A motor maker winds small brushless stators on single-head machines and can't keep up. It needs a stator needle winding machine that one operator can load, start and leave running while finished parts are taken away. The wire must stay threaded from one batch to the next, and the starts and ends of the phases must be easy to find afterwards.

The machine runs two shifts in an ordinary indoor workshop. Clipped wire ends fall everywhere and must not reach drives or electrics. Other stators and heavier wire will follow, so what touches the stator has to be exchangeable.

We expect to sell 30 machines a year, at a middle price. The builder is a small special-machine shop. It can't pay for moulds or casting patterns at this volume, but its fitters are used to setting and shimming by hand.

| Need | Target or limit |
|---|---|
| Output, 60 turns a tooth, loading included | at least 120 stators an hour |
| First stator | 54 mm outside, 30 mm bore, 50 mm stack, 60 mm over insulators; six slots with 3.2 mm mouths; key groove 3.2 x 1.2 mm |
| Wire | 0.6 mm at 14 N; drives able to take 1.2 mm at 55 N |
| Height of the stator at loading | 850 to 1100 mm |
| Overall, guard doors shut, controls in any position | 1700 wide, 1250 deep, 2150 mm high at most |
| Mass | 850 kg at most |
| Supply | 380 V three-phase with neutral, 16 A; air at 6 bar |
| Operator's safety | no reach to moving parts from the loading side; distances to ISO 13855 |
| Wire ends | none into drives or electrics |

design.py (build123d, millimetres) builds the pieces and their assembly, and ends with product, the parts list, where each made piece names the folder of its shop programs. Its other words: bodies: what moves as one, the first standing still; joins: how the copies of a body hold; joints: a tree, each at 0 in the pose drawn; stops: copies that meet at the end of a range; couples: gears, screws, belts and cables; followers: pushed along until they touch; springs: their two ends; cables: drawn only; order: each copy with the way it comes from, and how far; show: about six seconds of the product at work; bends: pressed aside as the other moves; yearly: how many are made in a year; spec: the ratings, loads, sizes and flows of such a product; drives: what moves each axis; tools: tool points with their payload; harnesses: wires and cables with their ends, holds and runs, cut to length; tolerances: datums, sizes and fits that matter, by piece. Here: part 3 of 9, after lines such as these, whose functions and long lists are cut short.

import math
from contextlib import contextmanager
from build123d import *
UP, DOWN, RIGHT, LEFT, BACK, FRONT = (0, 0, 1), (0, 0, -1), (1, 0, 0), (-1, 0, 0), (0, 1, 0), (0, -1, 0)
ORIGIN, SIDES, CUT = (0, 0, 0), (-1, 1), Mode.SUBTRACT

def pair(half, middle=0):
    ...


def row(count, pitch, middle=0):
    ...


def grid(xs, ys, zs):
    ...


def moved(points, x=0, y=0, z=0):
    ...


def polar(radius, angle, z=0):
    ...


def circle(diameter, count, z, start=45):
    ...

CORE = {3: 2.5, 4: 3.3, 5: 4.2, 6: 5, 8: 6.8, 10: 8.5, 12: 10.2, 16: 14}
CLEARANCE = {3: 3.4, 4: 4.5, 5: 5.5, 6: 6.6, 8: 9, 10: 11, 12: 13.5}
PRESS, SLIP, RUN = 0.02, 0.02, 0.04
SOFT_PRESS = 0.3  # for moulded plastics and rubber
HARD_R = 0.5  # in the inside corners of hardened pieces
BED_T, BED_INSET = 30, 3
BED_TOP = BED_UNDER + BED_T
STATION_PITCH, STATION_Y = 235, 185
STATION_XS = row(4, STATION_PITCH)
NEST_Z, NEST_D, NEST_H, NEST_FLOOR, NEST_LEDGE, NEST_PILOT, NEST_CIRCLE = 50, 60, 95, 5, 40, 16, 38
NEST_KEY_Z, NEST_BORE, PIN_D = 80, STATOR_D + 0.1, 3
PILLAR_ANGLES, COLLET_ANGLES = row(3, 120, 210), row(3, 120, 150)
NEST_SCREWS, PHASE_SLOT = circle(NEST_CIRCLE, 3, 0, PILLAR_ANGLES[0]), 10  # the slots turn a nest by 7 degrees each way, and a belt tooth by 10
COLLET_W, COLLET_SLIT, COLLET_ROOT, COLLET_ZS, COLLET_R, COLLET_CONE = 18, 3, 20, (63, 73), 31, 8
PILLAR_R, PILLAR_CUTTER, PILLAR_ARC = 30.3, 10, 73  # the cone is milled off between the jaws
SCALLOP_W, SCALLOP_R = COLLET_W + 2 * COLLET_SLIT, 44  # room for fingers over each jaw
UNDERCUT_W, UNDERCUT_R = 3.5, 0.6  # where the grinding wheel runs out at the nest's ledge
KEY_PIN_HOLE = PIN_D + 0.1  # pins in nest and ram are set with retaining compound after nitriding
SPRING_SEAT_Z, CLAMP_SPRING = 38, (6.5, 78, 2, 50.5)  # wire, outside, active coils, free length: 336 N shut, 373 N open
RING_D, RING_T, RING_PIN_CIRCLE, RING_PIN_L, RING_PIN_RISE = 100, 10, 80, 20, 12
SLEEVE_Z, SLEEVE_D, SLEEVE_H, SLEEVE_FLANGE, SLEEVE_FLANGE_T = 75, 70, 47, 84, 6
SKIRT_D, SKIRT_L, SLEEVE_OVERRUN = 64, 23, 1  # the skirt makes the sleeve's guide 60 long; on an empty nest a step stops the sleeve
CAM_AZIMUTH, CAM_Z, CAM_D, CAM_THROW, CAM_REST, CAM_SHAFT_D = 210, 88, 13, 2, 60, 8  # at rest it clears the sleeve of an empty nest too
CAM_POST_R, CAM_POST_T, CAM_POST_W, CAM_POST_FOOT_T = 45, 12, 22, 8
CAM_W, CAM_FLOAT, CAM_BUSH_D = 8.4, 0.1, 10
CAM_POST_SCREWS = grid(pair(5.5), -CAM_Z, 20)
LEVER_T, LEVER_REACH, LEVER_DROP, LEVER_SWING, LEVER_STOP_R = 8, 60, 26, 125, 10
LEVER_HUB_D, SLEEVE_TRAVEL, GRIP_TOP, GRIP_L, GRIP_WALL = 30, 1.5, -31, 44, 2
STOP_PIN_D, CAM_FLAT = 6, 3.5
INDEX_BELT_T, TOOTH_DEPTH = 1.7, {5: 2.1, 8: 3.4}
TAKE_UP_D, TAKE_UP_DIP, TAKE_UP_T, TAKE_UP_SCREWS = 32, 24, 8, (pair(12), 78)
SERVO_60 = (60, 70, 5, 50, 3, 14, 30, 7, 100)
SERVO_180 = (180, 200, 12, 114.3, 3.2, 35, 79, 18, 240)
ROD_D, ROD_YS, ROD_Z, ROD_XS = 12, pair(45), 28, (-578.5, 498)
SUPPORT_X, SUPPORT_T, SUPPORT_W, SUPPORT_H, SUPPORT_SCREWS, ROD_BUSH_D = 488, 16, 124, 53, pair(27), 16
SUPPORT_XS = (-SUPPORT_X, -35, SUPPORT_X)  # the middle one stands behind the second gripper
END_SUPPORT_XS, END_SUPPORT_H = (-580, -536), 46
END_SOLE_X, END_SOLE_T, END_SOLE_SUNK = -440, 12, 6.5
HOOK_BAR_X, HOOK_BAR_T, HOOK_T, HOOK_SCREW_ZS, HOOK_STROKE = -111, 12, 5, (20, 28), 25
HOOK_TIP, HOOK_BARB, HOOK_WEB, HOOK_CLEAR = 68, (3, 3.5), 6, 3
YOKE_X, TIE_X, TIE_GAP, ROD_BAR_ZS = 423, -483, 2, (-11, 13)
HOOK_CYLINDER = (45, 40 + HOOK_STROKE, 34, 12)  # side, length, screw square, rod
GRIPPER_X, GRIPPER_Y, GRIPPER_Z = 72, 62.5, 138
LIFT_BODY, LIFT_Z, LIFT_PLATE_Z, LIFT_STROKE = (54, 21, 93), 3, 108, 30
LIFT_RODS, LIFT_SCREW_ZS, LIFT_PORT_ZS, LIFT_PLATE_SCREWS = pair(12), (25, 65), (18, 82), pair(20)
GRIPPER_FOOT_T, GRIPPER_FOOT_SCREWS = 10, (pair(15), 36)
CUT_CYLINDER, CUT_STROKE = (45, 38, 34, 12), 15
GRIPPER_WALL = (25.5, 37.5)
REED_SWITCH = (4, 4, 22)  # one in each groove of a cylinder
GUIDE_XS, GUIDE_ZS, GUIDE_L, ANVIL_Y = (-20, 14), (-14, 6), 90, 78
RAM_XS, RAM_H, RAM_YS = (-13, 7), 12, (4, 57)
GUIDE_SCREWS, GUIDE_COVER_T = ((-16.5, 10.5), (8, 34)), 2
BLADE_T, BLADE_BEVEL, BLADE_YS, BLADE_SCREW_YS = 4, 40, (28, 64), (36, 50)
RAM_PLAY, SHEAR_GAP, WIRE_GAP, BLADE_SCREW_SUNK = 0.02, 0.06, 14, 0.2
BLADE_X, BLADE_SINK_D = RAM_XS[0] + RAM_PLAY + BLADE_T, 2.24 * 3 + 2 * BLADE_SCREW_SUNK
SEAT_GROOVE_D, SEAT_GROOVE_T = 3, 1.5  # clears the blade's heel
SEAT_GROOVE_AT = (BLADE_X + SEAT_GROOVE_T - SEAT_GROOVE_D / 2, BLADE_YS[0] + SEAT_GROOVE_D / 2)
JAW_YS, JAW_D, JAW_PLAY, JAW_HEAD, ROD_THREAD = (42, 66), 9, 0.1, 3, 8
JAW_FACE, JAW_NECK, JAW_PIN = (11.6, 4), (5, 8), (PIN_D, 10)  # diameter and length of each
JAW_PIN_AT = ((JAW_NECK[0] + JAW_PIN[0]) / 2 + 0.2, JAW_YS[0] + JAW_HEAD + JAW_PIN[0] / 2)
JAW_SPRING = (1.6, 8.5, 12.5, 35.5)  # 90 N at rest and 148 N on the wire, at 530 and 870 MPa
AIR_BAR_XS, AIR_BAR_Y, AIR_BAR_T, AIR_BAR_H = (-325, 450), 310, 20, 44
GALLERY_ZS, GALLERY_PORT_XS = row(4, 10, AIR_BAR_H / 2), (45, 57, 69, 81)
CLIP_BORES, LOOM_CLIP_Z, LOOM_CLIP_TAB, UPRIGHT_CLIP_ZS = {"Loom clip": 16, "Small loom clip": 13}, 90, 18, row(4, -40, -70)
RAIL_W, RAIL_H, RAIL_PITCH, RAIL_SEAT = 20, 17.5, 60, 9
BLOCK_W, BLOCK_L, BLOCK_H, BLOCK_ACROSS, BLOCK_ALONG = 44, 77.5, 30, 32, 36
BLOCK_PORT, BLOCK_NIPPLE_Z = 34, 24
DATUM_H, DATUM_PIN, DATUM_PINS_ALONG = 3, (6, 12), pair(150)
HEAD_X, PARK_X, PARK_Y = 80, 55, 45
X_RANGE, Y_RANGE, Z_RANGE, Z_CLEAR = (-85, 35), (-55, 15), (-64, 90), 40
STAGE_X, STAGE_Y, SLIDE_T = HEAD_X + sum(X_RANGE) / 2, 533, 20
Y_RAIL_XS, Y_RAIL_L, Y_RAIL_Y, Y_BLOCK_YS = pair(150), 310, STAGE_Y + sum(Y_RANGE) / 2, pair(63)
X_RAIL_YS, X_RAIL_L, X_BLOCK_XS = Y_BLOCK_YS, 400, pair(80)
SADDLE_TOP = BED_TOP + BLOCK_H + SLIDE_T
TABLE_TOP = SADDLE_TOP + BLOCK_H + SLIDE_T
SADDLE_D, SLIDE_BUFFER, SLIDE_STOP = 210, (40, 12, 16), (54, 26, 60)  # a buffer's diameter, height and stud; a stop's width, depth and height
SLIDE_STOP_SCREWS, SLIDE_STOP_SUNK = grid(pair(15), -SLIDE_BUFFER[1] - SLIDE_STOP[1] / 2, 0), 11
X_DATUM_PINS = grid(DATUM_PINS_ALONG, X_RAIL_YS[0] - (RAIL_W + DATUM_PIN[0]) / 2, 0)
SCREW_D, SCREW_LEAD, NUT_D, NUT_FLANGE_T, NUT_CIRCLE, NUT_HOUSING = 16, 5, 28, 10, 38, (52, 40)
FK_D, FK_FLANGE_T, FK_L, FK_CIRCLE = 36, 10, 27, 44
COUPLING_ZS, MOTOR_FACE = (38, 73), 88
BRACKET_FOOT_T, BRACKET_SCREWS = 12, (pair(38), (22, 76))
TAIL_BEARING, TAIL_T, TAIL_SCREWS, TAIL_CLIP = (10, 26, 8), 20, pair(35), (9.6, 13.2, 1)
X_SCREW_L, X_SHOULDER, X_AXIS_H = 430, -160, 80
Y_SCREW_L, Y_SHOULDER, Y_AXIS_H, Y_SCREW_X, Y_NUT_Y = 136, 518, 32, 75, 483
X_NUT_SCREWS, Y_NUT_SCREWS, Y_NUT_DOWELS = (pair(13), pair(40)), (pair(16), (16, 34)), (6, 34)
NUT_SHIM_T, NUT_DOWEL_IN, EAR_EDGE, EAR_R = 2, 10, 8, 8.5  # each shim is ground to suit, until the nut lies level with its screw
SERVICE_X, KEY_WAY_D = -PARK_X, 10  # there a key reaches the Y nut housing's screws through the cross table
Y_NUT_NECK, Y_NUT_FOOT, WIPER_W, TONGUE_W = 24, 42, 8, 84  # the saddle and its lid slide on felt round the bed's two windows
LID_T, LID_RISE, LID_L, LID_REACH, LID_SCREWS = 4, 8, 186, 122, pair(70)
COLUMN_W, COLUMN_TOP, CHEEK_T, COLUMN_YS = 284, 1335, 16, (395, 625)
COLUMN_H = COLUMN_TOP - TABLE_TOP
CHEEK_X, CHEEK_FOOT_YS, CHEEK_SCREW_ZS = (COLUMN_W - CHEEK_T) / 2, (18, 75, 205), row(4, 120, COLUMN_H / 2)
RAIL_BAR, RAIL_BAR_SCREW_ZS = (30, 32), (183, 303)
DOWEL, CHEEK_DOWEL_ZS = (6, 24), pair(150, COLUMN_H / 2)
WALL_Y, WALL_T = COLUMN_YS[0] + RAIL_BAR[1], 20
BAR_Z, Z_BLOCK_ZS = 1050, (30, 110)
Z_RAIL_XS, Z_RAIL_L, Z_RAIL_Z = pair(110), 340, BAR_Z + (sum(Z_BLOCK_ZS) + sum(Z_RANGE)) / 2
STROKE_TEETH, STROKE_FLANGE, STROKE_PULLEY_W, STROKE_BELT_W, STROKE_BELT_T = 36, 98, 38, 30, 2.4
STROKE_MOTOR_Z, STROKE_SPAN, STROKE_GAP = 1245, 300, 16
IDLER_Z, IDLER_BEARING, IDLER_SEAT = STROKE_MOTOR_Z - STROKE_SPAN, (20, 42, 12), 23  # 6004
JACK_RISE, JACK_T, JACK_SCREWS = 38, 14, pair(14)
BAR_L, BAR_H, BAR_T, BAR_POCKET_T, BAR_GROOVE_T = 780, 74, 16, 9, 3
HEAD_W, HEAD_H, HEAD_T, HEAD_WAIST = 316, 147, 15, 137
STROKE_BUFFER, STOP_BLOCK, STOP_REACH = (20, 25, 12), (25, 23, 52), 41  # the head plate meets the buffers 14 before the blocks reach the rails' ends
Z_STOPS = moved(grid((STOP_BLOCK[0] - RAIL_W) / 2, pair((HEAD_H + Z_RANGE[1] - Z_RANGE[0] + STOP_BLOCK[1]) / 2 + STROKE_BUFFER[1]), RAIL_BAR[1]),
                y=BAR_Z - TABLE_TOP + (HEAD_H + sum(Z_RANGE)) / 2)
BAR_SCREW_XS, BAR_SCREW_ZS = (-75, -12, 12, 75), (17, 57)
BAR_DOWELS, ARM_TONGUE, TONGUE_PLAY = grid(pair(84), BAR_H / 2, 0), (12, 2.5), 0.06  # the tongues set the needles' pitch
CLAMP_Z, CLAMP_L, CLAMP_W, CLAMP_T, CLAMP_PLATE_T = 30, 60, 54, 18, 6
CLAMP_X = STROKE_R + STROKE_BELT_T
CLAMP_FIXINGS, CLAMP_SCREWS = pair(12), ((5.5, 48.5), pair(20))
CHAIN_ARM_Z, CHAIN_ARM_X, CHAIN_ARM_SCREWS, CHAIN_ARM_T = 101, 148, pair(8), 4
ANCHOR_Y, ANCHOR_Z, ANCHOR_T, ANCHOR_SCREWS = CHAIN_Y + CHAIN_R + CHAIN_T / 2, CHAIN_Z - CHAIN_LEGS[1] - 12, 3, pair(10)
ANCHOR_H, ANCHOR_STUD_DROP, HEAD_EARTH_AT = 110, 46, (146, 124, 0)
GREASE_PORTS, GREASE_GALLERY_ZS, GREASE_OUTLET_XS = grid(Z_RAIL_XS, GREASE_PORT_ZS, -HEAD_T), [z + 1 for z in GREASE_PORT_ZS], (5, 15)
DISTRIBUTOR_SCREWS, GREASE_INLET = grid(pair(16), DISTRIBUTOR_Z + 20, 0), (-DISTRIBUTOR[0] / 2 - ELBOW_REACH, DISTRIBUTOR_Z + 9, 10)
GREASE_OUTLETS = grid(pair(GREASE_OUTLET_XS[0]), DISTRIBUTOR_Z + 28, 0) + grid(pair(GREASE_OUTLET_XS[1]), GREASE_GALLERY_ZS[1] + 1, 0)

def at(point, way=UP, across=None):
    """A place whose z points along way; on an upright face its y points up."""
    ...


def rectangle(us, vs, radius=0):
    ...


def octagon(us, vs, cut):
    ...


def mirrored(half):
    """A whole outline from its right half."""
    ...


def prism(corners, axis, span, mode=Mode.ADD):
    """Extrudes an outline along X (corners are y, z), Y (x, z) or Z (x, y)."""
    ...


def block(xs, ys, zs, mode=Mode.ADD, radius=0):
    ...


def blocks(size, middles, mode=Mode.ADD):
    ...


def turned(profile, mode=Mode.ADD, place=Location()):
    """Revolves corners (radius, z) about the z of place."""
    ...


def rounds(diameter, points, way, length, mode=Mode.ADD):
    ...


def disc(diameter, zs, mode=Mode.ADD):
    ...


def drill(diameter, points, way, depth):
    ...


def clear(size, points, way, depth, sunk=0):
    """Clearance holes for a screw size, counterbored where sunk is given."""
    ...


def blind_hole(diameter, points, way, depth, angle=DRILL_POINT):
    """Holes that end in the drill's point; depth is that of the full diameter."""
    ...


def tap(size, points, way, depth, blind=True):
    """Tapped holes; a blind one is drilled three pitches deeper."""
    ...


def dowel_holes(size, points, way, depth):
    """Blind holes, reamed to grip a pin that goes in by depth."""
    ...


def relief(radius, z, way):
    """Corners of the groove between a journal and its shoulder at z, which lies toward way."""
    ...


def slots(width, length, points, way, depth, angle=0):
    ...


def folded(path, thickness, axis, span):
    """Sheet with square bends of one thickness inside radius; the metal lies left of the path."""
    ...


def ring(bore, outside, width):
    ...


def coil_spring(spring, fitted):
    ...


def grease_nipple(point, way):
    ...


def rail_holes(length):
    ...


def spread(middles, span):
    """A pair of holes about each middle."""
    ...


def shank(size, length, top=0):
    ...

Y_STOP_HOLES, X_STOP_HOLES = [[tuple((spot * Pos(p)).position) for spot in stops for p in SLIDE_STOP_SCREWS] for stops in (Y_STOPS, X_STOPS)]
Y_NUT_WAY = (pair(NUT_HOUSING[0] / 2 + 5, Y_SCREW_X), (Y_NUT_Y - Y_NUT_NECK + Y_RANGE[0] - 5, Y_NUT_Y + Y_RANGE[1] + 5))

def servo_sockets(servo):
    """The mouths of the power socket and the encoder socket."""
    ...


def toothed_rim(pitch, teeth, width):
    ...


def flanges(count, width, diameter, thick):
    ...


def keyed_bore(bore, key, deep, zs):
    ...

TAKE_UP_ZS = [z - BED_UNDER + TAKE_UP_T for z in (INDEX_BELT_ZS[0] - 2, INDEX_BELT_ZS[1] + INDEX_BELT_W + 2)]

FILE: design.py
def make_take_up_roller():
    low, high = TAKE_UP_ZS
    with BuildPart() as piece:
        turned([(6.05, low), (TAKE_UP_D / 2, low, 1), (TAKE_UP_D / 2, high, 1), (6.05, high)])
    return piece.part


def cone_radius(z):
    """Of the collet's cone, at a height in the nest."""
    return COLLET_R + (z - COLLET_ZS[0]) * math.tan(math.radians(COLLET_CONE))


def make_stator_nest():
    """A collet: three slit jaws with a cone on their backs squeeze the stack, and the three pillars between them centre and key it and carry the wire ring."""
    bore, wall, pilot, well, (foot, top) = NEST_BORE / 2, (NEST_D - RUN) / 2, NEST_PILOT / 2, 25.25, COLLET_ZS
    with BuildPart() as piece:
        turned([(pilot, 0), (wall - 0.5, 0), (wall, 1), *relief(wall, foot, 1), (cone_radius(foot), foot), (cone_radius(top), top), *relief(wall, top, -1)[::-1],
                (wall, NEST_H - 0.5), (wall - 0.5, NEST_H), (bore + 1, NEST_H), (bore, NEST_H - 2), (bore, NEST_LEDGE + UNDERCUT_W),
                (bore + UNDERCUT_R, NEST_LEDGE + 2 * UNDERCUT_R), (bore + UNDERCUT_R, NEST_LEDGE, UNDERCUT_R), (well, NEST_LEDGE), (well, NEST_FLOOR, 1), (pilot, NEST_FLOOR)])
        for angle, screw in zip(PILLAR_ANGLES, NEST_SCREWS):
            slots(CLEARANCE[5], PHASE_SLOT, [screw], UP, NEST_FLOOR, angle + 90)
            with BuildSketch(Plane.XY.offset(foot)):
                with BuildLine():
                    arc = CenterArc((0, 0), PILLAR_R + PILLAR_CUTTER / 2, angle - PILLAR_ARC / 2, PILLAR_ARC, mode=Mode.PRIVATE)
                SlotArc(arc, PILLAR_CUTTER)
            extrude(amount=NEST_H - foot, mode=CUT)
        for angle in COLLET_ANGLES:
            side, way = at(ORIGIN, polar(1, angle)), polar(1, angle)
            blocks((SCALLOP_W, NEST_H - top, NEST_D), [side * Pos(0, (NEST_H + top) / 2, NEST_D / 2)], CUT)
            slots(COLLET_SLIT, 2 * (top - COLLET_ROOT), [tuple((side * Pos(x, top)).position) for x in pair((COLLET_W + COLLET_SLIT) / 2)], way, NEST_D, 90)
        drill(KEY_PIN_HOLE, [(0, 0, NEST_KEY_Z)], BACK, NEST_D)
    return piece.part


def make_wire_ring():
    """Its pins park the starts and ends of the phases; thumb and two fingers reach the stack through its scallops."""
    with BuildPart() as piece:
        turned([(NEST_D / 2, 0.5), (NEST_D / 2 + 0.5, 0), (RING_D / 2 - 1, 0), (RING_D / 2, 1), (RING_D / 2, RING_T, 2), (NEST_D / 2, RING_T)])
        drill(PIN_D - PRESS, circle(RING_PIN_CIRCLE, 3, 0, PILLAR_ANGLES[0]), UP, RING_T)
        for angle in COLLET_ANGLES:
            slots(SCALLOP_W, SCALLOP_R, [polar(SCALLOP_R / 2, angle)], UP, RING_T, angle)
    return piece.part


def make_clamp_sleeve():
    """A spring drives its cone up behind the jaws, which squeeze with 1250 N and, oily, hold the stator against a pull of 125 N."""
    bore, rim, skirt, in_nest = NEST_D / 2, SLEEVE_FLANGE / 2, SKIRT_D / 2, SLEEVE_Z - NEST_Z
    cone = [(cone_radius(z + in_nest), z) for z in (SLEEVE_H, COLLET_ZS[0] - SLEEVE_OVERRUN - in_nest)]
    with BuildPart() as piece:
        turned([(bore, 0.5 - SKIRT_L), (bore + 0.5, -SKIRT_L), (skirt - 0.5, -SKIRT_L), (skirt, 0.5 - SKIRT_L), (skirt, 0, HARD_R), (rim - 0.5, 0), (rim, 0.5), (rim, SLEEVE_FLANGE_T),
                (SLEEVE_D / 2, SLEEVE_FLANGE_T, 1), (SLEEVE_D / 2, SLEEVE_H), *cone, (bore, cone[1][1])])
    return piece.part


def make_clamp_spring():
    return coil_spring(CLAMP_SPRING, SLEEVE_Z - SPRING_SEAT_Z)


def make_cam_post():
    half = CAM_POST_W / 2
    with BuildPart() as piece:
        prism([(-half, -CAM_Z), (half, -CAM_Z), (half, 16, 6), (-half, 16, 6)], "Z", (0, CAM_POST_T))
        disc(CAM_BUSH_D, (0, CAM_POST_T), CUT)
        drill(STOP_PIN_D - PRESS, [(0, LEVER_STOP_R, 0)], UP, CAM_POST_T)
        block(pair(half), (-CAM_Z, CAM_POST_FOOT_T - CAM_Z), (CAM_POST_T, 26))
        clear(5, CAM_POST_SCREWS, BACK, CAM_POST_FOOT_T)
    return piece.part


CAM_CENTRE, CAM_END = polar(CAM_THROW, 90 + CAM_REST), CAM_POST_T + 3 * CAM_FLOAT + LEVER_T


def make_clamp_cam():  # goes 5 degrees past centre, so the open clamp stays open
    shaft = (CAM_SHAFT_D - RUN) / 2
    with BuildPart() as piece:
        rounds(CAM_D, [CAM_CENTRE], DOWN, CAM_W)
        turned([(0, 0), *relief(shaft, 0, -1)[::-1], (shaft, CAM_END - 0.5), (shaft - 0.5, CAM_END), (0, CAM_END)])
        block(pair(4), (-5, -CAM_FLAT), (CAM_END - LEVER_T + 1, CAM_END), CUT)
    return piece.part


def make_clamp_lever():
    tip = GRIP_TOP - GRIP_L + GRIP_WALL
    with BuildPart() as piece:
        disc(LEVER_HUB_D, (0, LEVER_T))
        prism([(3, -8.5), (LEVER_REACH - 5, -LEVER_DROP - 2, 4), (LEVER_REACH - 5, tip, 2), (LEVER_REACH + 5, tip, 2), (LEVER_REACH + 5, 7 - LEVER_DROP, 10), (5, 7)], "Z", (0, LEVER_T))
        fillet(piece.edges().filter_by(Axis.Z).sort_by_distance(ORIGIN)[:2], 4)
        disc(CAM_SHAFT_D, (0, LEVER_T), CUT)
        with BuildSketch():
            with BuildLine():
                arc = CenterArc((0, 0), LEVER_STOP_R, 90.5 - LEVER_SWING, LEVER_SWING - 1, mode=Mode.PRIVATE)
            SlotArc(arc, STOP_PIN_D + 0.2)
        extrude(amount=4.5, mode=CUT)
        tap(4, [(0, 0, LEVER_T / 2)], FRONT, LEVER_HUB_D / 2 + 0.5, False)
    return piece.part


def make_lever_grip():
    with BuildPart() as piece:
        turned([(0, -GRIP_L), (11.5, -GRIP_L, 8), (13, -20, 30), (9, 0, 1.5), (0, 0)])
        block(pair((10 - SOFT_PRESS) / 2), pair((LEVER_T - SOFT_PRESS) / 2), (GRIP_WALL - GRIP_L, 0), CUT)
    return piece.part


# ---------------------------------------------------------------- Wire hooks


def make_rod_support():
    with BuildPart() as piece:
        prism(mirrored([(SUPPORT_W / 2, 0), (SUPPORT_W / 2, SUPPORT_H, 6)]), "X", pair(SUPPORT_T / 2))
        drill(ROD_BUSH_D, grid(-SUPPORT_T / 2, ROD_YS, ROD_Z), RIGHT, SUPPORT_T)
        drill(14, [(-SUPPORT_T / 2, 0, ROD_Z)], RIGHT, SUPPORT_T)
        tap(4, grid(-SUPPORT_T / 2, pair(HOOK_CYLINDER[2] / 2), pair(HOOK_CYLINDER[2] / 2, ROD_Z)), RIGHT, SUPPORT_T, False)
        clear(6, grid(0, SUPPORT_SCREWS, SUPPORT_H), DOWN, SUPPORT_H, 23)
    return piece.part


def make_rod_end_support():
    """The rods' ends stay inside its bores, so nothing moves toward the guard door; tie and first hook bar never leave its sole."""
    left, face = END_SUPPORT_XS
    with BuildPart() as piece:
        prism([(left, 0), (END_SOLE_X, 0), (END_SOLE_X, END_SOLE_T), (face, END_SOLE_T), (face, END_SUPPORT_H), (left, END_SUPPORT_H)], "Y", pair(SUPPORT_W / 2))
        drill(ROD_BUSH_D, grid(face, ROD_YS, ROD_Z), LEFT, face - left)
        clear(6, grid(SUPPORT_XS[0], SUPPORT_SCREWS, END_SOLE_T), DOWN, END_SOLE_T, END_SOLE_SUNK)
    return piece.part


ROD_L, ROD_LEAD_IN = ROD_XS[1] - ROD_XS[0], [(ROD_D / 2 - 0.4, 0), (ROD_D / 2, 1.5)]
ROD_ENDS = (ROD_LEAD_IN, [(radius, ROD_L - z) for radius, z in reversed(ROD_LEAD_IN)])


def make_hook_rod():
    with BuildPart() as piece:
        turned([(0, 0), *ROD_ENDS[0], *ROD_ENDS[1], (0, ROD_L)])
    return piece.part


def rod_bar(thick, zs, top=()):
    """A bar across both rods, with a set screw on each; top gives further corners of its upper edge."""
    corners = rectangle(pair(57), zs, 3)
    prism([*corners[:3], *top, corners[3]], "X", pair(thick / 2))
    drill(ROD_D + SLIP, grid(-thick / 2, ROD_YS, 0), RIGHT, thick)
    tap(5, grid(0, ROD_YS, 0), UP, zs[1], False)


def make_hook_bar():
    """The cutter runs out in a groove under the hook, so that its seat is flat to the bottom."""
    seat, top = -HOOK_T / 2, ROD_BAR_ZS[1]
    with BuildPart() as piece:
        rod_bar(HOOK_BAR_T, ROD_BAR_ZS, [(seat + 12, top), (seat + 12, top - 5, 4.5), (seat, top - 5, 4.5), (seat, 34), (seat - 14, 34, 2), (seat - 14, top, 4.5)])
        tap(4, grid(0, seat, HOOK_SCREW_ZS), FRONT, 14, False)
    return piece.part


def make_rod_yoke():
    with BuildPart() as piece:
        rod_bar(HOOK_BAR_T, ROD_BAR_ZS)
        tap(8, [(-HOOK_BAR_T / 2, 0, 0)], RIGHT, HOOK_BAR_T, False)
    return piece.part


def make_rod_tie():
    with BuildPart() as piece:
        rod_bar(SUPPORT_T, (END_SOLE_T + TIE_GAP - ROD_Z, SUPPORT_H - ROD_Z))
    return piece.part


def make_wire_hook():
    """Arches over the parking pins, which turn under it, and drops its foot to the coil heads; the nozzle lays the wire behind its barb."""
    ring_top, barb = NEST_Z + NEST_H - ROD_Z, HOOK_TIP - HOOK_BARB[0]
    under, arch, leg = ring_top + 2, ring_top + RING_PIN_RISE + HOOK_CLEAR, HOOK_CLEAR - HOOK_BAR_X - HOOK_STROKE - (RING_PIN_CIRCLE - PIN_D) / 2
    top, crown, heel = under + 7, arch + HOOK_WEB, -HOOK_BAR_T / 2
    finger = [(35, arch, 5), (leg, arch, 2), (leg, under, 2), (HOOK_TIP, under, 1), (HOOK_TIP, top, 1), (barb, top, 1), (barb, top - HOOK_BARB[1], 1),
              (leg + HOOK_WEB, top - HOOK_BARB[1], 2), (leg + HOOK_WEB, crown, 6), (28, crown, 12)]
    with BuildPart() as piece:
        prism([(heel, 13.5, 2), (31, 13.5, 2), (31, 72, 20), (35, 92, 20), *finger, (28, 93, 20), (24, 73, 20), (24, 34, 4), (heel, 34, 2)], "Y", pair(HOOK_T / 2))
        clear(4, grid(0, -HOOK_T / 2, HOOK_SCREW_ZS), BACK, HOOK_T)
    return piece.part


def cylinder_ports(cylinder):
    return (-8, 8 - cylinder[1])


def reed_leads(cylinder):
    return grid(spread(pair(6), 1.2), cylinder[0] / 2 - 1.5, -cylinder[1])


def make_compact_cylinder(cylinder):
    """Its front face is z = 0, the rod points to +z and the M5 ports face +x."""
    side, long, square, rod = cylinder
    with BuildPart() as piece:
        prism(octagon(pair(side / 2), pair(side / 2), 4), "Z", (-long, 0))
        turned([(0, -long - 2), (square / 2 + 1, -long - 2, 1), (square / 2 + 1, -long), (0, -long)])
        clear(4, grid(pair(square / 2), pair(square / 2), 0), DOWN, long)
        blocks((4, 6, long), grid(pair(6), side / 2, -long / 2), CUT)
        blocks(REED_SWITCH, [(x, side / 2 - 1.5, z) for x, z in zip(pair(6), (-13, 15 - long))])
        disc(rod + 0.1, (4 - long, 0), CUT)
        drill(5, grid(side / 2, 0, cylinder_ports(cylinder)), LEFT, 5)
    return piece.part


def make_piston_rod(cylinder, out, stroke=0):
    """The shoulder stands out in front of the cylinder, with so much of the stroke made."""
    long, rod = cylinder[1], cylinder[3]
    with BuildPart() as piece:
        disc(rod, (4 - long + stroke, out))
        disc(8, (out, out + ROD_THREAD))
    return piece.part


# ---------------------------------------------------------------- Wire grippers and cutters


def make_gripper_foot():
    face = LIFT_BODY[1] / 2
    back = face + GRIPPER_FOOT_T
    with BuildPart() as piece:
        prism([(face, 0), (46, 0), (46, GRIPPER_FOOT_T), (back, GRIPPER_FOOT_T, 4), (back, 78), (face, 78)], "X", pair(25))
        clear(6, grid(*GRIPPER_FOOT_SCREWS, 0), UP, GRIPPER_FOOT_T)
        tap(4, grid(0, face, LIFT_SCREW_ZS), BACK, GRIPPER_FOOT_T, False)
    return piece.part


def make_lift_cylinder():
    wide, thick, long = LIFT_BODY
    with BuildPart() as piece:
        block(pair(wide / 2), pair(thick / 2), (LIFT_Z, LIFT_Z + long), radius=2)
        blocks((4, 5, long), grid(pair(12), -thick / 2, LIFT_Z + long / 2), CUT)
        blocks(REED_SWITCH, [(x, 1 - thick / 2, z) for x, z in zip(pair(12), (30, 30 + LIFT_STROKE))])
        drill(8.1, grid(LIFT_RODS, 0, LIFT_Z + long), DOWN, long - 10)
        clear(4, grid(0, -thick / 2, LIFT_SCREW_ZS), BACK, thick, 4.5)
        drill(5, grid(-wide / 2, 0, LIFT_PORT_ZS), RIGHT, 5)
    return piece.part


def make_lift_rods():
    with BuildPart() as piece:
        block(pair(LIFT_BODY[0] / 2 - 0.5), pair(10), (LIFT_PLATE_Z - 8, LIFT_PLATE_Z), radius=2)
        rounds(8, grid(LIFT_RODS, 0, LIFT_Z + 10), UP, LIFT_PLATE_Z - LIFT_Z - 18)
        drill(4, grid(LIFT_PLATE_SCREWS, 0, LIFT_PLATE_Z), DOWN, 8)
    return piece.part


def make_gripper_bracket():
    (front, back), axis, square = GRIPPER_WALL, GRIPPER_Z - LIFT_PLATE_Z, CUT_CYLINDER[2] / 2
    shelf = axis + GUIDE_ZS[0]
    with BuildPart() as piece:
        prism([(-10, 0), (back + 42, 0), (back + 42, shelf), (back, shelf), (back, axis + 25), (front, axis + 25), (front, 7), (-10, 7)], "X", pair(26))
        drill(14, [(0, front, axis)], BACK, back - front)
        tap(4, grid(pair(square), front, axis + square), BACK, back - front, False)
        tap(4, grid(pair(square), front, axis - square), BACK, 9)
        clear(4, grid(LIFT_PLATE_SCREWS, 0, 7), DOWN, 7, 4.2)
        tap(3, moved(grid(*GUIDE_SCREWS, shelf), y=back), DOWN, 9)
    return piece.part


def make_cutter_guide():  # the wall at its end is the anvil
    floor = -RAM_H / 2
    with BuildPart() as piece:
        block(GUIDE_XS, (0, GUIDE_L), GUIDE_ZS)
        block(RAM_XS, (0, ANVIL_Y), (floor, GUIDE_ZS[1]), CUT)
        block(GUIDE_XS, (ANVIL_Y - WIRE_GAP, ANVIL_Y), (floor, GUIDE_ZS[1]), CUT)
        block((GUIDE_XS[0], BLADE_X + SHEAR_GAP), (ANVIL_Y, GUIDE_L), (floor, GUIDE_ZS[1]), CUT)
        rim = piece.faces().filter_by(Axis.Z).sort_by(Axis.Z)[1].edges()
        fillet(rim.filter_by_position(Axis.X, GUIDE_XS[0] + 1, GUIDE_XS[1] - 1).filter_by_position(Axis.Y, 1, GUIDE_L - 1), HARD_R)
        clear(3, grid(*GUIDE_SCREWS, GUIDE_ZS[0]), UP, GUIDE_ZS[1] - GUIDE_ZS[0])
    return piece.part


def make_guide_cover():
    with BuildPart() as piece:
        block(GUIDE_XS, (0.5, ANVIL_Y - WIRE_GAP), (0, GUIDE_COVER_T), radius=1)
        clear(3, grid(*GUIDE_SCREWS, 0), UP, GUIDE_COVER_T)
    return piece.part


def make_cutter_ram():
    with BuildPart() as piece:
        block((RAM_XS[0] + RAM_PLAY, RAM_XS[1] - RAM_PLAY), RAM_YS, pair(RAM_H / 2 - RUN))
        block((RAM_XS[0], BLADE_X), (BLADE_YS[0], RAM_YS[1]), pair(RAM_H / 2), CUT)
        flanks = piece.edges().group_by(Axis.X)
        chamfer(flanks[0] + flanks[-1], HARD_R)
        drill(SEAT_GROOVE_D, [(*SEAT_GROOVE_AT, -RAM_H / 2)], UP, RAM_H)
        drill(KEY_PIN_HOLE, [(*JAW_PIN_AT, -RAM_H / 2)], UP, RAM_H)
        blind_hole(JAW_D, [(0, RAM_YS[1], 0)], FRONT, RAM_YS[1] - RAM_YS[0] - ROD_THREAD)
        tap(8, [(0, RAM_YS[0], 0)], BACK, ROD_THREAD, False)
        tap(3, grid(BLADE_X, BLADE_SCREW_YS, 0), RIGHT, -BLADE_X, False)
    return piece.part


def make_cutter_blade():  # its bevelled edge shears the wire at the anvil's corner
    heel = BLADE_YS[1] - BLADE_T / math.tan(math.radians(BLADE_BEVEL))
    with BuildPart() as piece:
        prism([(0, BLADE_YS[0]), (BLADE_T, BLADE_YS[0]), (BLADE_T, BLADE_YS[1]), (0, heel)], "Z", pair(RAM_H / 2 - HARD_R))
        with Locations(*[at((0, y, 0), LEFT) for y in BLADE_SCREW_YS]):
            CounterSinkHole(CLEARANCE[3] / 2, BLADE_SINK_D / 2, BLADE_T, 90)
    return piece.part


def make_gripper_jaw():
    """Its face is as high as the blade, and pins the wire to the anvil 2 mm before the cut; a pin in its neck keeps it in the ram"""
    long, stem, face, neck, neck_end = JAW_YS[1] - JAW_YS[0], (JAW_D - JAW_PLAY) / 2, JAW_FACE[0] / 2, JAW_NECK[0] / 2, JAW_HEAD + JAW_NECK[1]
    with BuildPart() as piece:
        turned([(0, 0), (stem - 0.3, 0), (stem, 0.3), (stem, JAW_HEAD), (neck, JAW_HEAD, HARD_R), (neck, neck_end, HARD_R), (stem, neck_end),
                *relief(stem, long - JAW_FACE[1], 1), (face, long - JAW_FACE[1]), (face, long, 0.3), (0, long)])
    return piece.part


def make_jaw_spring():
    return coil_spring(JAW_SPRING, JAW_YS[0] - RAM_YS[0] - ROD_THREAD)


GALLERY_PORTS = [(x + dx, -AIR_BAR_T / 2, z) for x in STATION_XS for dx, z in zip(GALLERY_PORT_XS, GALLERY_ZS)]
AIR_BAR_HOLES = grid((AIR_BAR_XS[0] + 100, AIR_BAR_XS[1] - 100), AIR_BAR_T / 2 + 7, 0)


def make_air_bar():  # cut from manifold profile; its four galleries feed all the cut and lift cylinders
    half, (left, right) = AIR_BAR_T / 2, AIR_BAR_XS
    with BuildPart() as piece:
        prism([(-half, 0), (half + 14, 0), (half + 14, 5, 1), (half, 5, 1), (half, AIR_BAR_H, 1), (-half, AIR_BAR_H, 1)], "X", AIR_BAR_XS)
        drill(CORE[5], grid(left, 0, GALLERY_ZS), RIGHT, right - left)
        tap(5, grid(left, 0, GALLERY_ZS), RIGHT, 10, False)
        tap(5, grid(right, 0, GALLERY_ZS), LEFT, 10, False)
        tap(5, GALLERY_PORTS, BACK, 6, False)
        blind_hole(CORE[5], GALLERY_PORTS, BACK, half + 3, 118)
        clear(5, AIR_BAR_HOLES, UP, 5)
    return piece.part


# ---------------------------------------------------------------- Guides and ball screws


def rail_section(play=0):
    half, waist = RAIL_W / 2 + play, 0.325 * RAIL_W + play
    return mirrored([(half, 0), (half, 5), (waist, 8), (waist, 11), (half, 13.5), (half, 16), (half - 1.5, RAIL_H + play)])


def make_rail(length):
    holes = grid(rail_holes(length), 0, RAIL_H)
    with BuildPart() as piece:
        prism(rail_section(), "X", pair(length / 2))
        drill(6, holes, DOWN, RAIL_H)
        drill(9.5, holes, DOWN, RAIL_H - RAIL_SEAT)
    return piece.part


BLOCK_HOLES = grid(pair(BLOCK_ALONG / 2), pair(BLOCK_ACROSS / 2), BLOCK_H)


def make_rail_block():
    """One end cap has a grease nipple, the other a sealed port on top."""
    port = [(BLOCK_PORT, 0, BLOCK_H)]
    with BuildPart() as piece:
        block(pair(25.25), pair(BLOCK_W / 2), (4.6, BLOCK_H))
        block(pair(BLOCK_L / 2), pair(BLOCK_W / 2 - 0.5), (4.6, BLOCK_H - 1))
        prism(rail_section(0.03), "X", pair(BLOCK_L / 2), CUT)
        drill(5, BLOCK_HOLES, DOWN, 7)
        grease_nipple((-BLOCK_L / 2, 0, BLOCK_NIPPLE_Z), LEFT)
        rounds(7, port, DOWN, 1)
        drill(2, port, DOWN, BLOCK_H - RAIL_H)
    return piece.part


def stud_buffer(size, across, high, stud):
    with BuildPart() as piece:
        turned([*shank(size, stud), (across / 2, 0), (across / 2, high, 2), (0, high)])
    return piece.part


def make_stroke_buffer():
    """Two of them stop the head from full speed, 24 J, in 10 mm."""
    return stud_buffer(6, *STROKE_BUFFER)


def make_slide_buffer():
    """Stops saddle or cross table from full speed and peak thrust in 3 mm, with 11 kN."""
    return stud_buffer(8, *SLIDE_BUFFER)


SLIDE_BUFFER_SEAT = (0, -SLIDE_BUFFER[1], BLOCK_H + SLIDE_T / 2)


def make_slide_stop():
    """Holds a buffer level with the edge of a slide, which comes from +y and meets it at y = 0."""
    (wide, deep, high), face = SLIDE_STOP, SLIDE_BUFFER_SEAT[1]
    with BuildPart() as piece:
        block(pair(wide / 2), (face - deep, face), (0, high))
        clear(10, moved(SLIDE_STOP_SCREWS, z=high), DOWN, high, SLIDE_STOP_SUNK)
        tap(8, [SLIDE_BUFFER_SEAT], FRONT, SLIDE_BUFFER[2] + 1)
    return piece.part


def make_stop_block():
    """Stands on the rail bar against its shoulder, and carries a buffer; the rail block's grease nipple dips into its hole."""
    wide, thick, high = STOP_BLOCK
    with BuildPart() as piece:
        prism(mirrored([(wide / 2, 0), (wide / 2, high, 6)]), "Y", pair(thick / 2))
        tap(6, [(0, -thick / 2, STOP_REACH)], BACK, thick, False)
        drill(8, [((RAIL_W - wide) / 2, -thick / 2, BLOCK_NIPPLE_Z)], BACK, thick)
        tap(10, [ORIGIN], UP, 16)
    return piece.part


def make_ball_screw(length):
    """Screw end 12 from the shoulder at z = 0, and a journal with a circlip groove at the tail."""
    groove = -length - TAIL_BEARING[2]
    with BuildPart() as piece:
        turned([(0, groove - 3.5), (4.5, groove - 3.5), (5, groove - 3), (5, -length), (SCREW_D / 2 - 1.5, -length), (SCREW_D / 2, 1.5 - length), (SCREW_D / 2, 0), (6, 0), (6, 36), (5, 36), (5, 51), (0, 51)])
        turned(rectangle((TAIL_CLIP[0] / 2, 5), (groove - TAIL_CLIP[2] - 0.1, groove)), CUT)
    return piece.part

def make_ball_nut():  # ball nut 16
    with BuildPart() as piece:
        disc(48, (0, NUT_FLANGE_T))
        block(pair(24), pair(20), (0, NUT_FLANGE_T), Mode.INTERSECT)
        disc(NUT_D - SLIP, (-32, 0))
        grease_nipple(polar(24, 22.5, NUT_FLANGE_T / 2), polar(1, 22.5))
        disc(SCREW_D + 0.1, (-32, NUT_FLANGE_T), CUT)
        clear(5, circle(NUT_CIRCLE, 4, 0) + circle(NUT_CIRCLE, 2, 0, 0), UP, NUT_FLANGE_T)
    return piece.part


def make_support_unit():  # FK 12
    with BuildPart() as piece:
        prism(octagon(pair(22), pair(22), 4), "Z", (0, FK_FLANGE_T))
        disc(FK_D - 0.02, (FK_FLANGE_T, FK_L))
        disc(19.1, (0, FK_L), CUT)
        clear(4, circle(FK_CIRCLE, 4, 0), UP, FK_FLANGE_T, 4)
    return piece.part


def make_support_rings():
    """The inner rings and collars of the FK 12's angular-contact pair."""
    return ring(12, 19, FK_L + 1)


def make_coupling():
    long = COUPLING_ZS[1] - COUPLING_ZS[0]
    with BuildPart() as piece:
        turned([(5, 0), (16, 0), (16, 13), (13, 13), (13, long - 13), (16, long - 13), (16, long), (7, long), (7, long / 2), (5, long / 2)])
        blocks((16, 1, 10), grid(8, 0, (5, long - 5)), CUT)
        drill(6, grid(11.5, 4, (5, long - 5)), BACK, 12)  # for the clamp screws
    return piece.part


def motor_bracket(height):
    """FK 12 mount and servo 60 input, bored in line, height above the sole."""
    zs = (FK_FLANGE_T, MOTOR_FACE)
    with BuildPart() as piece:
        prism(mirrored([(46, -height), (46, BRACKET_FOOT_T - height), (30, BRACKET_FOOT_T - height), (30, 30)]), "Z", zs)
        prism(rectangle(pair(21), (FK_L, MOTOR_FACE - 14), 6.5), "Y", (-21, 30), CUT)
        disc(FK_D, zs, CUT)
        disc(SERVO_60[3] + SLIP, (MOTOR_FACE - 4, MOTOR_FACE), CUT)
        tap(4, circle(FK_CIRCLE, 4, FK_FLANGE_T), UP, 9)
        tap(5, circle(SERVO_60[1], 4, MOTOR_FACE), DOWN, 11)
        clear(6, grid(BRACKET_SCREWS[0], -height, BRACKET_SCREWS[1]), BACK, BRACKET_FOOT_T)
    return piece.part


def make_x_motor_bracket():
    return motor_bracket(X_AXIS_H)


def make_y_motor_bracket():
    return motor_bracket(Y_AXIS_H)


def footed(half, top, height, screw):
    """The outline of a block with two ears, whose screws can be eased while the ball screw is in."""
    ear = BRACKET_FOOT_T - height
    return mirrored([(screw + EAR_EDGE, -height), (screw + EAR_EDGE, ear), (half, ear, EAR_R), (half, top, 3)])


def tail_block(height):
    """The bearing floats in its seat, so that the screw can grow."""
    with BuildPart() as piece:
        prism(footed(20, 19, height, TAIL_SCREWS[1]), "Z", (-TAIL_T, 0))
        disc(TAIL_BEARING[1], (-TAIL_BEARING[2] - 1, 0), CUT)
        disc(22, (-TAIL_T, 0), CUT)
        clear(6, grid(TAIL_SCREWS, -height, -TAIL_T / 2), BACK, BRACKET_FOOT_T)
    return piece.part


def make_x_tail_block():
    return tail_block(X_AXIS_H)


def make_y_tail_block():
    return tail_block(Y_AXIS_H)


X_NUT_H, Y_NUT_H = SADDLE_TOP + X_AXIS_H - TABLE_TOP - NUT_SHIM_T, Y_AXIS_H + BED_T + BLOCK_H - NUT_SHIM_T


def nut_seat():  # nut housing 16
    disc(NUT_D, (-NUT_HOUSING[1], 0), CUT)
    tap(5, circle(NUT_CIRCLE, 4, 0), DOWN, 12)


def make_x_nut_housing():
    (wide, long), (along, across) = NUT_HOUSING, X_NUT_SCREWS
    with BuildPart() as piece:
        prism(footed(wide / 2, 20, X_NUT_H, across[1]), "Z", (-long, 0))
        nut_seat()
        clear(6, moved(grid(across, -X_NUT_H, along), z=-long / 2), BACK, BRACKET_FOOT_T)
        drill(DOWEL[0], grid(across, -X_NUT_H, -long / 2), BACK, BRACKET_FOOT_T)
    return piece.part


def make_y_nut_housing():
    """Hangs from the saddle through the slot in the bed."""
    sides, long = pair(NUT_HOUSING[0] / 2), NUT_HOUSING[1]
    with BuildPart() as piece:
        block(sides, (-Y_NUT_H, 20), (-long, 0))
        nut_seat()
        block(sides, (-Y_NUT_H, 22 - Y_NUT_H), (0, Y_NUT_FOOT))
        block(sides, (-Y_NUT_H, -22), (-long, -Y_NUT_NECK), CUT)
        tap(6, grid(Y_NUT_SCREWS[0], -Y_NUT_H, Y_NUT_SCREWS[1]), BACK, 14)
        dowel_holes(DOWEL[0], grid(0, -Y_NUT_H, Y_NUT_DOWELS), BACK, NUT_DOWEL_IN)
    return piece.part


def make_x_nut_shim():
    along, across = X_NUT_SCREWS
    with BuildPart() as piece:
        block(pair(NUT_HOUSING[1] / 2), pair(across[1] + EAR_EDGE), (0, NUT_SHIM_T))
        clear(6, grid((0, *along), across, 0), UP, NUT_SHIM_T)
    return piece.part


def make_y_nut_shim():
    with BuildPart() as piece:
        block(pair(25), (-Y_NUT_NECK, Y_NUT_FOOT), (0, NUT_SHIM_T))
        clear(6, grid(*Y_NUT_SCREWS, 0) + grid(0, Y_NUT_DOWELS, 0), UP, NUT_SHIM_T)
    return piece.part


SADDLE_BLOCK_HOLES = grid(spread(Y_RAIL_XS, BLOCK_ACROSS), spread(Y_BLOCK_YS, BLOCK_ALONG), 0)
SADDLE_END, LID_UNDER = X_SHOULDER - STAGE_X - MOTOR_FACE, BED_TOP + LID_RISE - SADDLE_TOP
LID_GLANDS = {piece: (size, (socket[2], 0, LID_UNDER)) for piece, size, socket in zip(("Motor gland", "Encoder gland"), (16, 12), servo_sockets(SERVO_60))}
SADDLE_NUT_HOLES = moved(grid(*Y_NUT_SCREWS, 0), Y_SCREW_X - STAGE_X, Y_NUT_Y - STAGE_Y)
SADDLE_NUT_DOWELS = moved(grid(0, Y_NUT_DOWELS, 0), Y_SCREW_X - STAGE_X, Y_NUT_Y - STAGE_Y)
SADDLE_TAIL_HOLES = grid(X_SHOULDER + X_SCREW_L + TAIL_T / 2 - STAGE_X, TAIL_SCREWS, 0)
SADDLE_BRACKET_HOLES = grid([X_SHOULDER - STAGE_X - z for z in BRACKET_SCREWS[1]], BRACKET_SCREWS[0], 0)
TABLE_BLOCK_HOLES = grid(spread(X_BLOCK_XS, BLOCK_ALONG), spread(X_RAIL_YS, BLOCK_ACROSS), 0)
TABLE_CHEEK_HOLES = moved(grid(pair(CHEEK_X), CHEEK_FOOT_YS, -SLIDE_T), y=COLUMN_YS[0] - STAGE_Y)


def make_saddle():
    """Its tongue keeps the window of the Y nut covered."""
    first, *others = rectangle((SADDLE_END, X_SHOULDER - STAGE_X + X_SCREW_L + TAIL_T + 5), pair(SADDLE_D / 2), 3)
    (left, right), tip = pair(TONGUE_W / 2, Y_SCREW_X - STAGE_X), Y_NUT_WAY[1][0] - Y_RANGE[1] - STAGE_Y - 4
    with BuildPart() as piece:
        prism([first, (left, first[1], 12), (left, tip, 3), (right, tip, 3), (right, first[1], 12), *others], "Z", (-SLIDE_T, 0))
        tap(6, grid(SADDLE_END, LID_SCREWS, -SLIDE_T / 2), RIGHT, 10)
        clear(5, SADDLE_BLOCK_HOLES, DOWN, SLIDE_T, 6)
        clear(6, SADDLE_NUT_HOLES, DOWN, SLIDE_T, 9)
        drill(DOWEL[0], SADDLE_NUT_DOWELS, DOWN, SLIDE_T)
        tap(5, grid(rail_holes(X_RAIL_L), X_RAIL_YS, 0), DOWN, 13)
        dowel_holes(DATUM_PIN[0], X_DATUM_PINS, DOWN, DATUM_PIN[1] - DATUM_H)
        tap(6, SADDLE_TAIL_HOLES + SADDLE_BRACKET_HOLES, DOWN, SLIDE_T, False)
        tap(10, X_STOP_HOLES, DOWN, SLIDE_T, False)
    return piece.part


def make_cable_lid():
    """Hangs on the saddle's end and shuts the bed's window; its glands grip the X motor's cables under their plugs."""
    with BuildPart() as piece:
        folded([(-LID_REACH, LID_UNDER), (0, LID_UNDER), (0, -1)], LID_T, "Y", pair(LID_L / 2))
        clear(6, grid(0, LID_SCREWS, -SLIDE_T / 2), LEFT, LID_T)
        for size, spot in LID_GLANDS.values():
            tap(size, [spot], UP, LID_T, False)
    return piece.part


def make_wiper(xs, ys, high):
    with BuildPart() as piece:
        block((xs[0] - WIPER_W, xs[1] + WIPER_W), (ys[0] - WIPER_W, ys[1] + WIPER_W), (0, high))
        block(xs, ys, (0, high), CUT)
    return piece.part


def make_cross_table():
    with BuildPart() as piece:
        block(pair(COLUMN_W / 2), [y - STAGE_Y for y in COLUMN_YS], (-SLIDE_T, 0))
        clear(5, TABLE_BLOCK_HOLES, DOWN, SLIDE_T, 6)
        tap(6, grid(*X_NUT_SCREWS, 0), DOWN, SLIDE_T, False)
        drill(DOWEL[0] - PRESS, grid(0, X_NUT_SCREWS[1], 0), DOWN, SLIDE_T)
        drill(KEY_WAY_D, moved(SADDLE_NUT_HOLES, STAGE_X - HEAD_X - SERVICE_X), DOWN, SLIDE_T)
        clear(6, TABLE_CHEEK_HOLES, UP, SLIDE_T, 10)
    return piece.part


# ---------------------------------------------------------------- Column and head


def make_column_cheek():
    """Its front lower edge is the origin; the X screw passes through the arch."""
    deep = COLUMN_YS[1] - COLUMN_YS[0]
    with BuildPart() as piece:
        prism([(0, 0), (100, 0), (100, 80, 20), (176, 80, 20), (176, 0), (deep, 0), (deep, 110, 30), (90, COLUMN_H, 15), (0, COLUMN_H)], "X", pair(CHEEK_T / 2))
        prism([(108, 115, 12), (192, 115, 12), (108, 315, 10)], "X", pair(CHEEK_T / 2), CUT)
        clear(8, grid(-CHEEK_T / 2, RAIL_BAR[1] + WALL_T / 2, CHEEK_SCREW_ZS), RIGHT, CHEEK_T)
        drill(DOWEL[0], grid(-CHEEK_T / 2, RAIL_BAR[1] + WALL_T / 2, CHEEK_DOWEL_ZS), RIGHT, CHEEK_T)
        tap(6, grid(0, CHEEK_FOOT_YS, 0), UP, 12)
        tap(8, [(0, 65, COLUMN_H)], DOWN, 16)  # for an eye bolt
        tap(4, [(0, deep, LOOM_CLIP_Z - LOOM_CLIP_TAB)], FRONT, 8)
        tap(4, moved(grid(-CHEEK_T / 2, 18, ANCHOR_SCREWS), 0, ANCHOR_Y - COLUMN_YS[0], ANCHOR_Z - TABLE_TOP), RIGHT, CHEEK_T, False)
    return piece.part


def make_column_wall():
    half, motor, idler = COLUMN_W / 2 - CHEEK_T, STROKE_MOTOR_Z - TABLE_TOP, IDLER_Z - TABLE_TOP
    with BuildPart() as piece:
        block(pair(half), (0, COLUMN_H), (-WALL_T, 0))
        drill(50, [(0, motor, 0)], DOWN, WALL_T)
        drill(SERVO_180[3] + RUN, [(0, motor, -WALL_T)], UP, 4)  # servo 180 input
        tap(12, moved(circle(SERVO_180[1], 4, 0), y=motor), DOWN, WALL_T, False)
        slots(CLEARANCE[12], 24, [(0, idler, 0)], DOWN, WALL_T, 90)
        tap(5, grid(JACK_SCREWS, idler + JACK_RISE, 0), DOWN, 13)
        clear(6, grid(Z_RAIL_XS, RAIL_BAR_SCREW_ZS, 0), DOWN, WALL_T)
        clear(10, [p for x in Z_RAIL_XS for p in moved(Z_STOPS, x, z=-RAIL_BAR[1])], DOWN, WALL_T)
        for side in SIDES:
            tap(8, grid(side * half, CHEEK_SCREW_ZS, -WALL_T / 2), (-side, 0, 0), 12)
            dowel_holes(DOWEL[0], grid(side * half, CHEEK_DOWEL_ZS, -WALL_T / 2), (-side, 0, 0), DOWEL[1] / 2)
    return piece.part


def make_rail_bar():  # rail bed 20, with a shoulder for the rail
    with BuildPart() as piece:
        block(pair(RAIL_BAR[0] / 2), (0, COLUMN_H), (0, RAIL_BAR[1]))
        block((-RAIL_BAR[0] / 2, -RAIL_W / 2), (0, COLUMN_H), (RAIL_BAR[1], RAIL_BAR[1] + DATUM_H))
        tap(5, moved(grid(0, rail_holes(Z_RAIL_L), RAIL_BAR[1]), y=Z_RAIL_Z - TABLE_TOP), DOWN, 13)
        clear(10, Z_STOPS, DOWN, RAIL_BAR[1])
        tap(6, grid(0, RAIL_BAR_SCREW_ZS, 0), UP, 12)
    return piece.part


def make_stroke_pulley():
    with BuildPart() as piece:
        toothed_rim(8, STROKE_TEETH, STROKE_PULLEY_W)
        flanges(2, STROKE_PULLEY_W, STROKE_FLANGE, 2.5)
        disc(60, (-13, 0))
        keyed_bore(SERVO_180[5], 10, 3.3, (-13, STROKE_PULLEY_W))
        drill(5, [(0, 0, -6.5)], BACK, 30)
    return piece.part


def make_idler_pulley():  # without flanges, so that the endless belt slides on
    with BuildPart() as piece:
        toothed_rim(8, STROKE_TEETH, STROKE_PULLEY_W)
        disc(IDLER_BEARING[1] - PRESS, (IDLER_SEAT - STROKE_GAP, STROKE_PULLEY_W), CUT)
        disc(37, (0, STROKE_PULLEY_W), CUT)
    return piece.part


def make_idler_stud():
    journal, end = (IDLER_BEARING[0] - SLIP) / 2, IDLER_SEAT + 2 * IDLER_BEARING[2] - 0.3
    with BuildPart() as piece:
        turned([(0, 0), (24.5, 0), (25, 0.5), (25, JACK_T - 0.5), (24.5, JACK_T), (13, JACK_T, 1.5), (13, IDLER_SEAT), *relief(journal, IDLER_SEAT, -1)[::-1],
                (journal, end - 1), (journal - 0.5, end), (0, end)])
        tap(12, [ORIGIN], UP, 16)
        tap(6, [(0, 0, end)], DOWN, 12)
    return piece.part


def make_idler_cap():
    return ring(CLEARANCE[6], 26, 3)


def make_jack_block():  # its screw tensions the stroke belt
    with BuildPart() as piece:
        block(pair(22), pair(8), (0, JACK_T))
        clear(5, grid(JACK_SCREWS, 0, JACK_T), DOWN, JACK_T, 5)
        tap(6, [(0, -8, JACK_T / 2)], BACK, 16, False)
    return piece.part


HEAD_BLOCK_HOLES = grid(spread(Z_RAIL_XS, BLOCK_ACROSS), spread(Z_BLOCK_ZS, BLOCK_ALONG), 0)
HEAD_CLAMP_HOLES = moved(grid(CLAMP_X + CLAMP_T / 2, CLAMP_FIXINGS, 0), y=CLAMP_Z)
GREASE_GALLERIES = [((side * HEAD_W / 2, y, -HEAD_T / 2), (-side, 0, 0), HEAD_W / 2 - x + 2.5) for side in SIDES for x, y in zip(GREASE_OUTLET_XS, GREASE_GALLERY_ZS)]
GREASE_GALLERIES += [((x, HEAD_WAIST, -HEAD_T / 2), FRONT, HEAD_WAIST - GREASE_GALLERY_ZS[0] + 2.5) for x in pair(GREASE_OUTLET_XS[0])]  # mouth, way and depth


def make_head_plate():
    """Each of the four blocks has a drilled gallery of its own from the grease distributor."""
    with BuildPart() as piece:
        prism(mirrored([(HEAD_W / 2, 0, 4), (HEAD_W / 2, HEAD_H, 6), (84, HEAD_H, 4), (84, HEAD_WAIST, 5.5)]), "Z", (-HEAD_T, 0))
        for x in pair(62):
            block(pair(23, x), (BAR_H + 8, BAR_H + 35), (-HEAD_T, 0), CUT, 6)
        clear(5, HEAD_BLOCK_HOLES, DOWN, HEAD_T, 5.2)
        clear(6, HEAD_CLAMP_HOLES, DOWN, HEAD_T, 7)
        tap(6, grid(BAR_SCREW_XS, BAR_SCREW_ZS, 0), DOWN, HEAD_T, False)
        tap(4, moved(grid(pair(CHAIN_ARM_X), CHAIN_ARM_SCREWS, 0), y=CHAIN_ARM_Z) + [HEAD_EARTH_AT, *DISTRIBUTOR_SCREWS], DOWN, 10)
        drill(DOWEL[0] - PRESS, BAR_DOWELS, DOWN, HEAD_T)
        for start, way, depth in GREASE_GALLERIES:
            drill(CORE[5], [start], way, depth)
            tap(5, [start], way, 10, False)
        drill(2, GREASE_OUTLETS, DOWN, HEAD_T / 2)
        drill(2, GREASE_PORTS, UP, HEAD_T / 2)
    return piece.part


def make_belt_block():  # the clamp seats on the lands beside the belt
    with BuildPart() as piece:
        block((-STROKE_BELT_T, CLAMP_T), (0, CLAMP_W), pair(CLAMP_L / 2))
        block((-STROKE_BELT_T, 0), pair(STROKE_BELT_W / 2 + 1, CLAMP_W / 2), pair(CLAMP_L / 2), CUT)
        tap(6, grid(CLAMP_T / 2, 0, CLAMP_FIXINGS), BACK, 14)
        tap(4, grid(CLAMP_T, *CLAMP_SCREWS), LEFT, CLAMP_T + STROKE_BELT_T, False)
    return piece.part


def make_belt_clamp():  # its grooves take the belt's teeth
    with BuildPart() as piece:
        block((-CLAMP_PLATE_T, 0), (1, CLAMP_W - 1), pair(CLAMP_L / 2))
        slots(5.4, STROKE_BELT_W + 6, grid(0, CLAMP_W / 2, row(7, 8)), LEFT, TOOTH_DEPTH[8] + 0.1)
        clear(4, grid(0, *CLAMP_SCREWS), LEFT, CLAMP_PLATE_T)
    return piece.part


BAR_OUTLINE, BAR_POCKETS = rectangle(pair(BAR_L / 2), (0, BAR_H), 3), [rectangle(pair(85, x), pair(16, BAR_H / 2), 8) for x in pair(STATION_PITCH)]
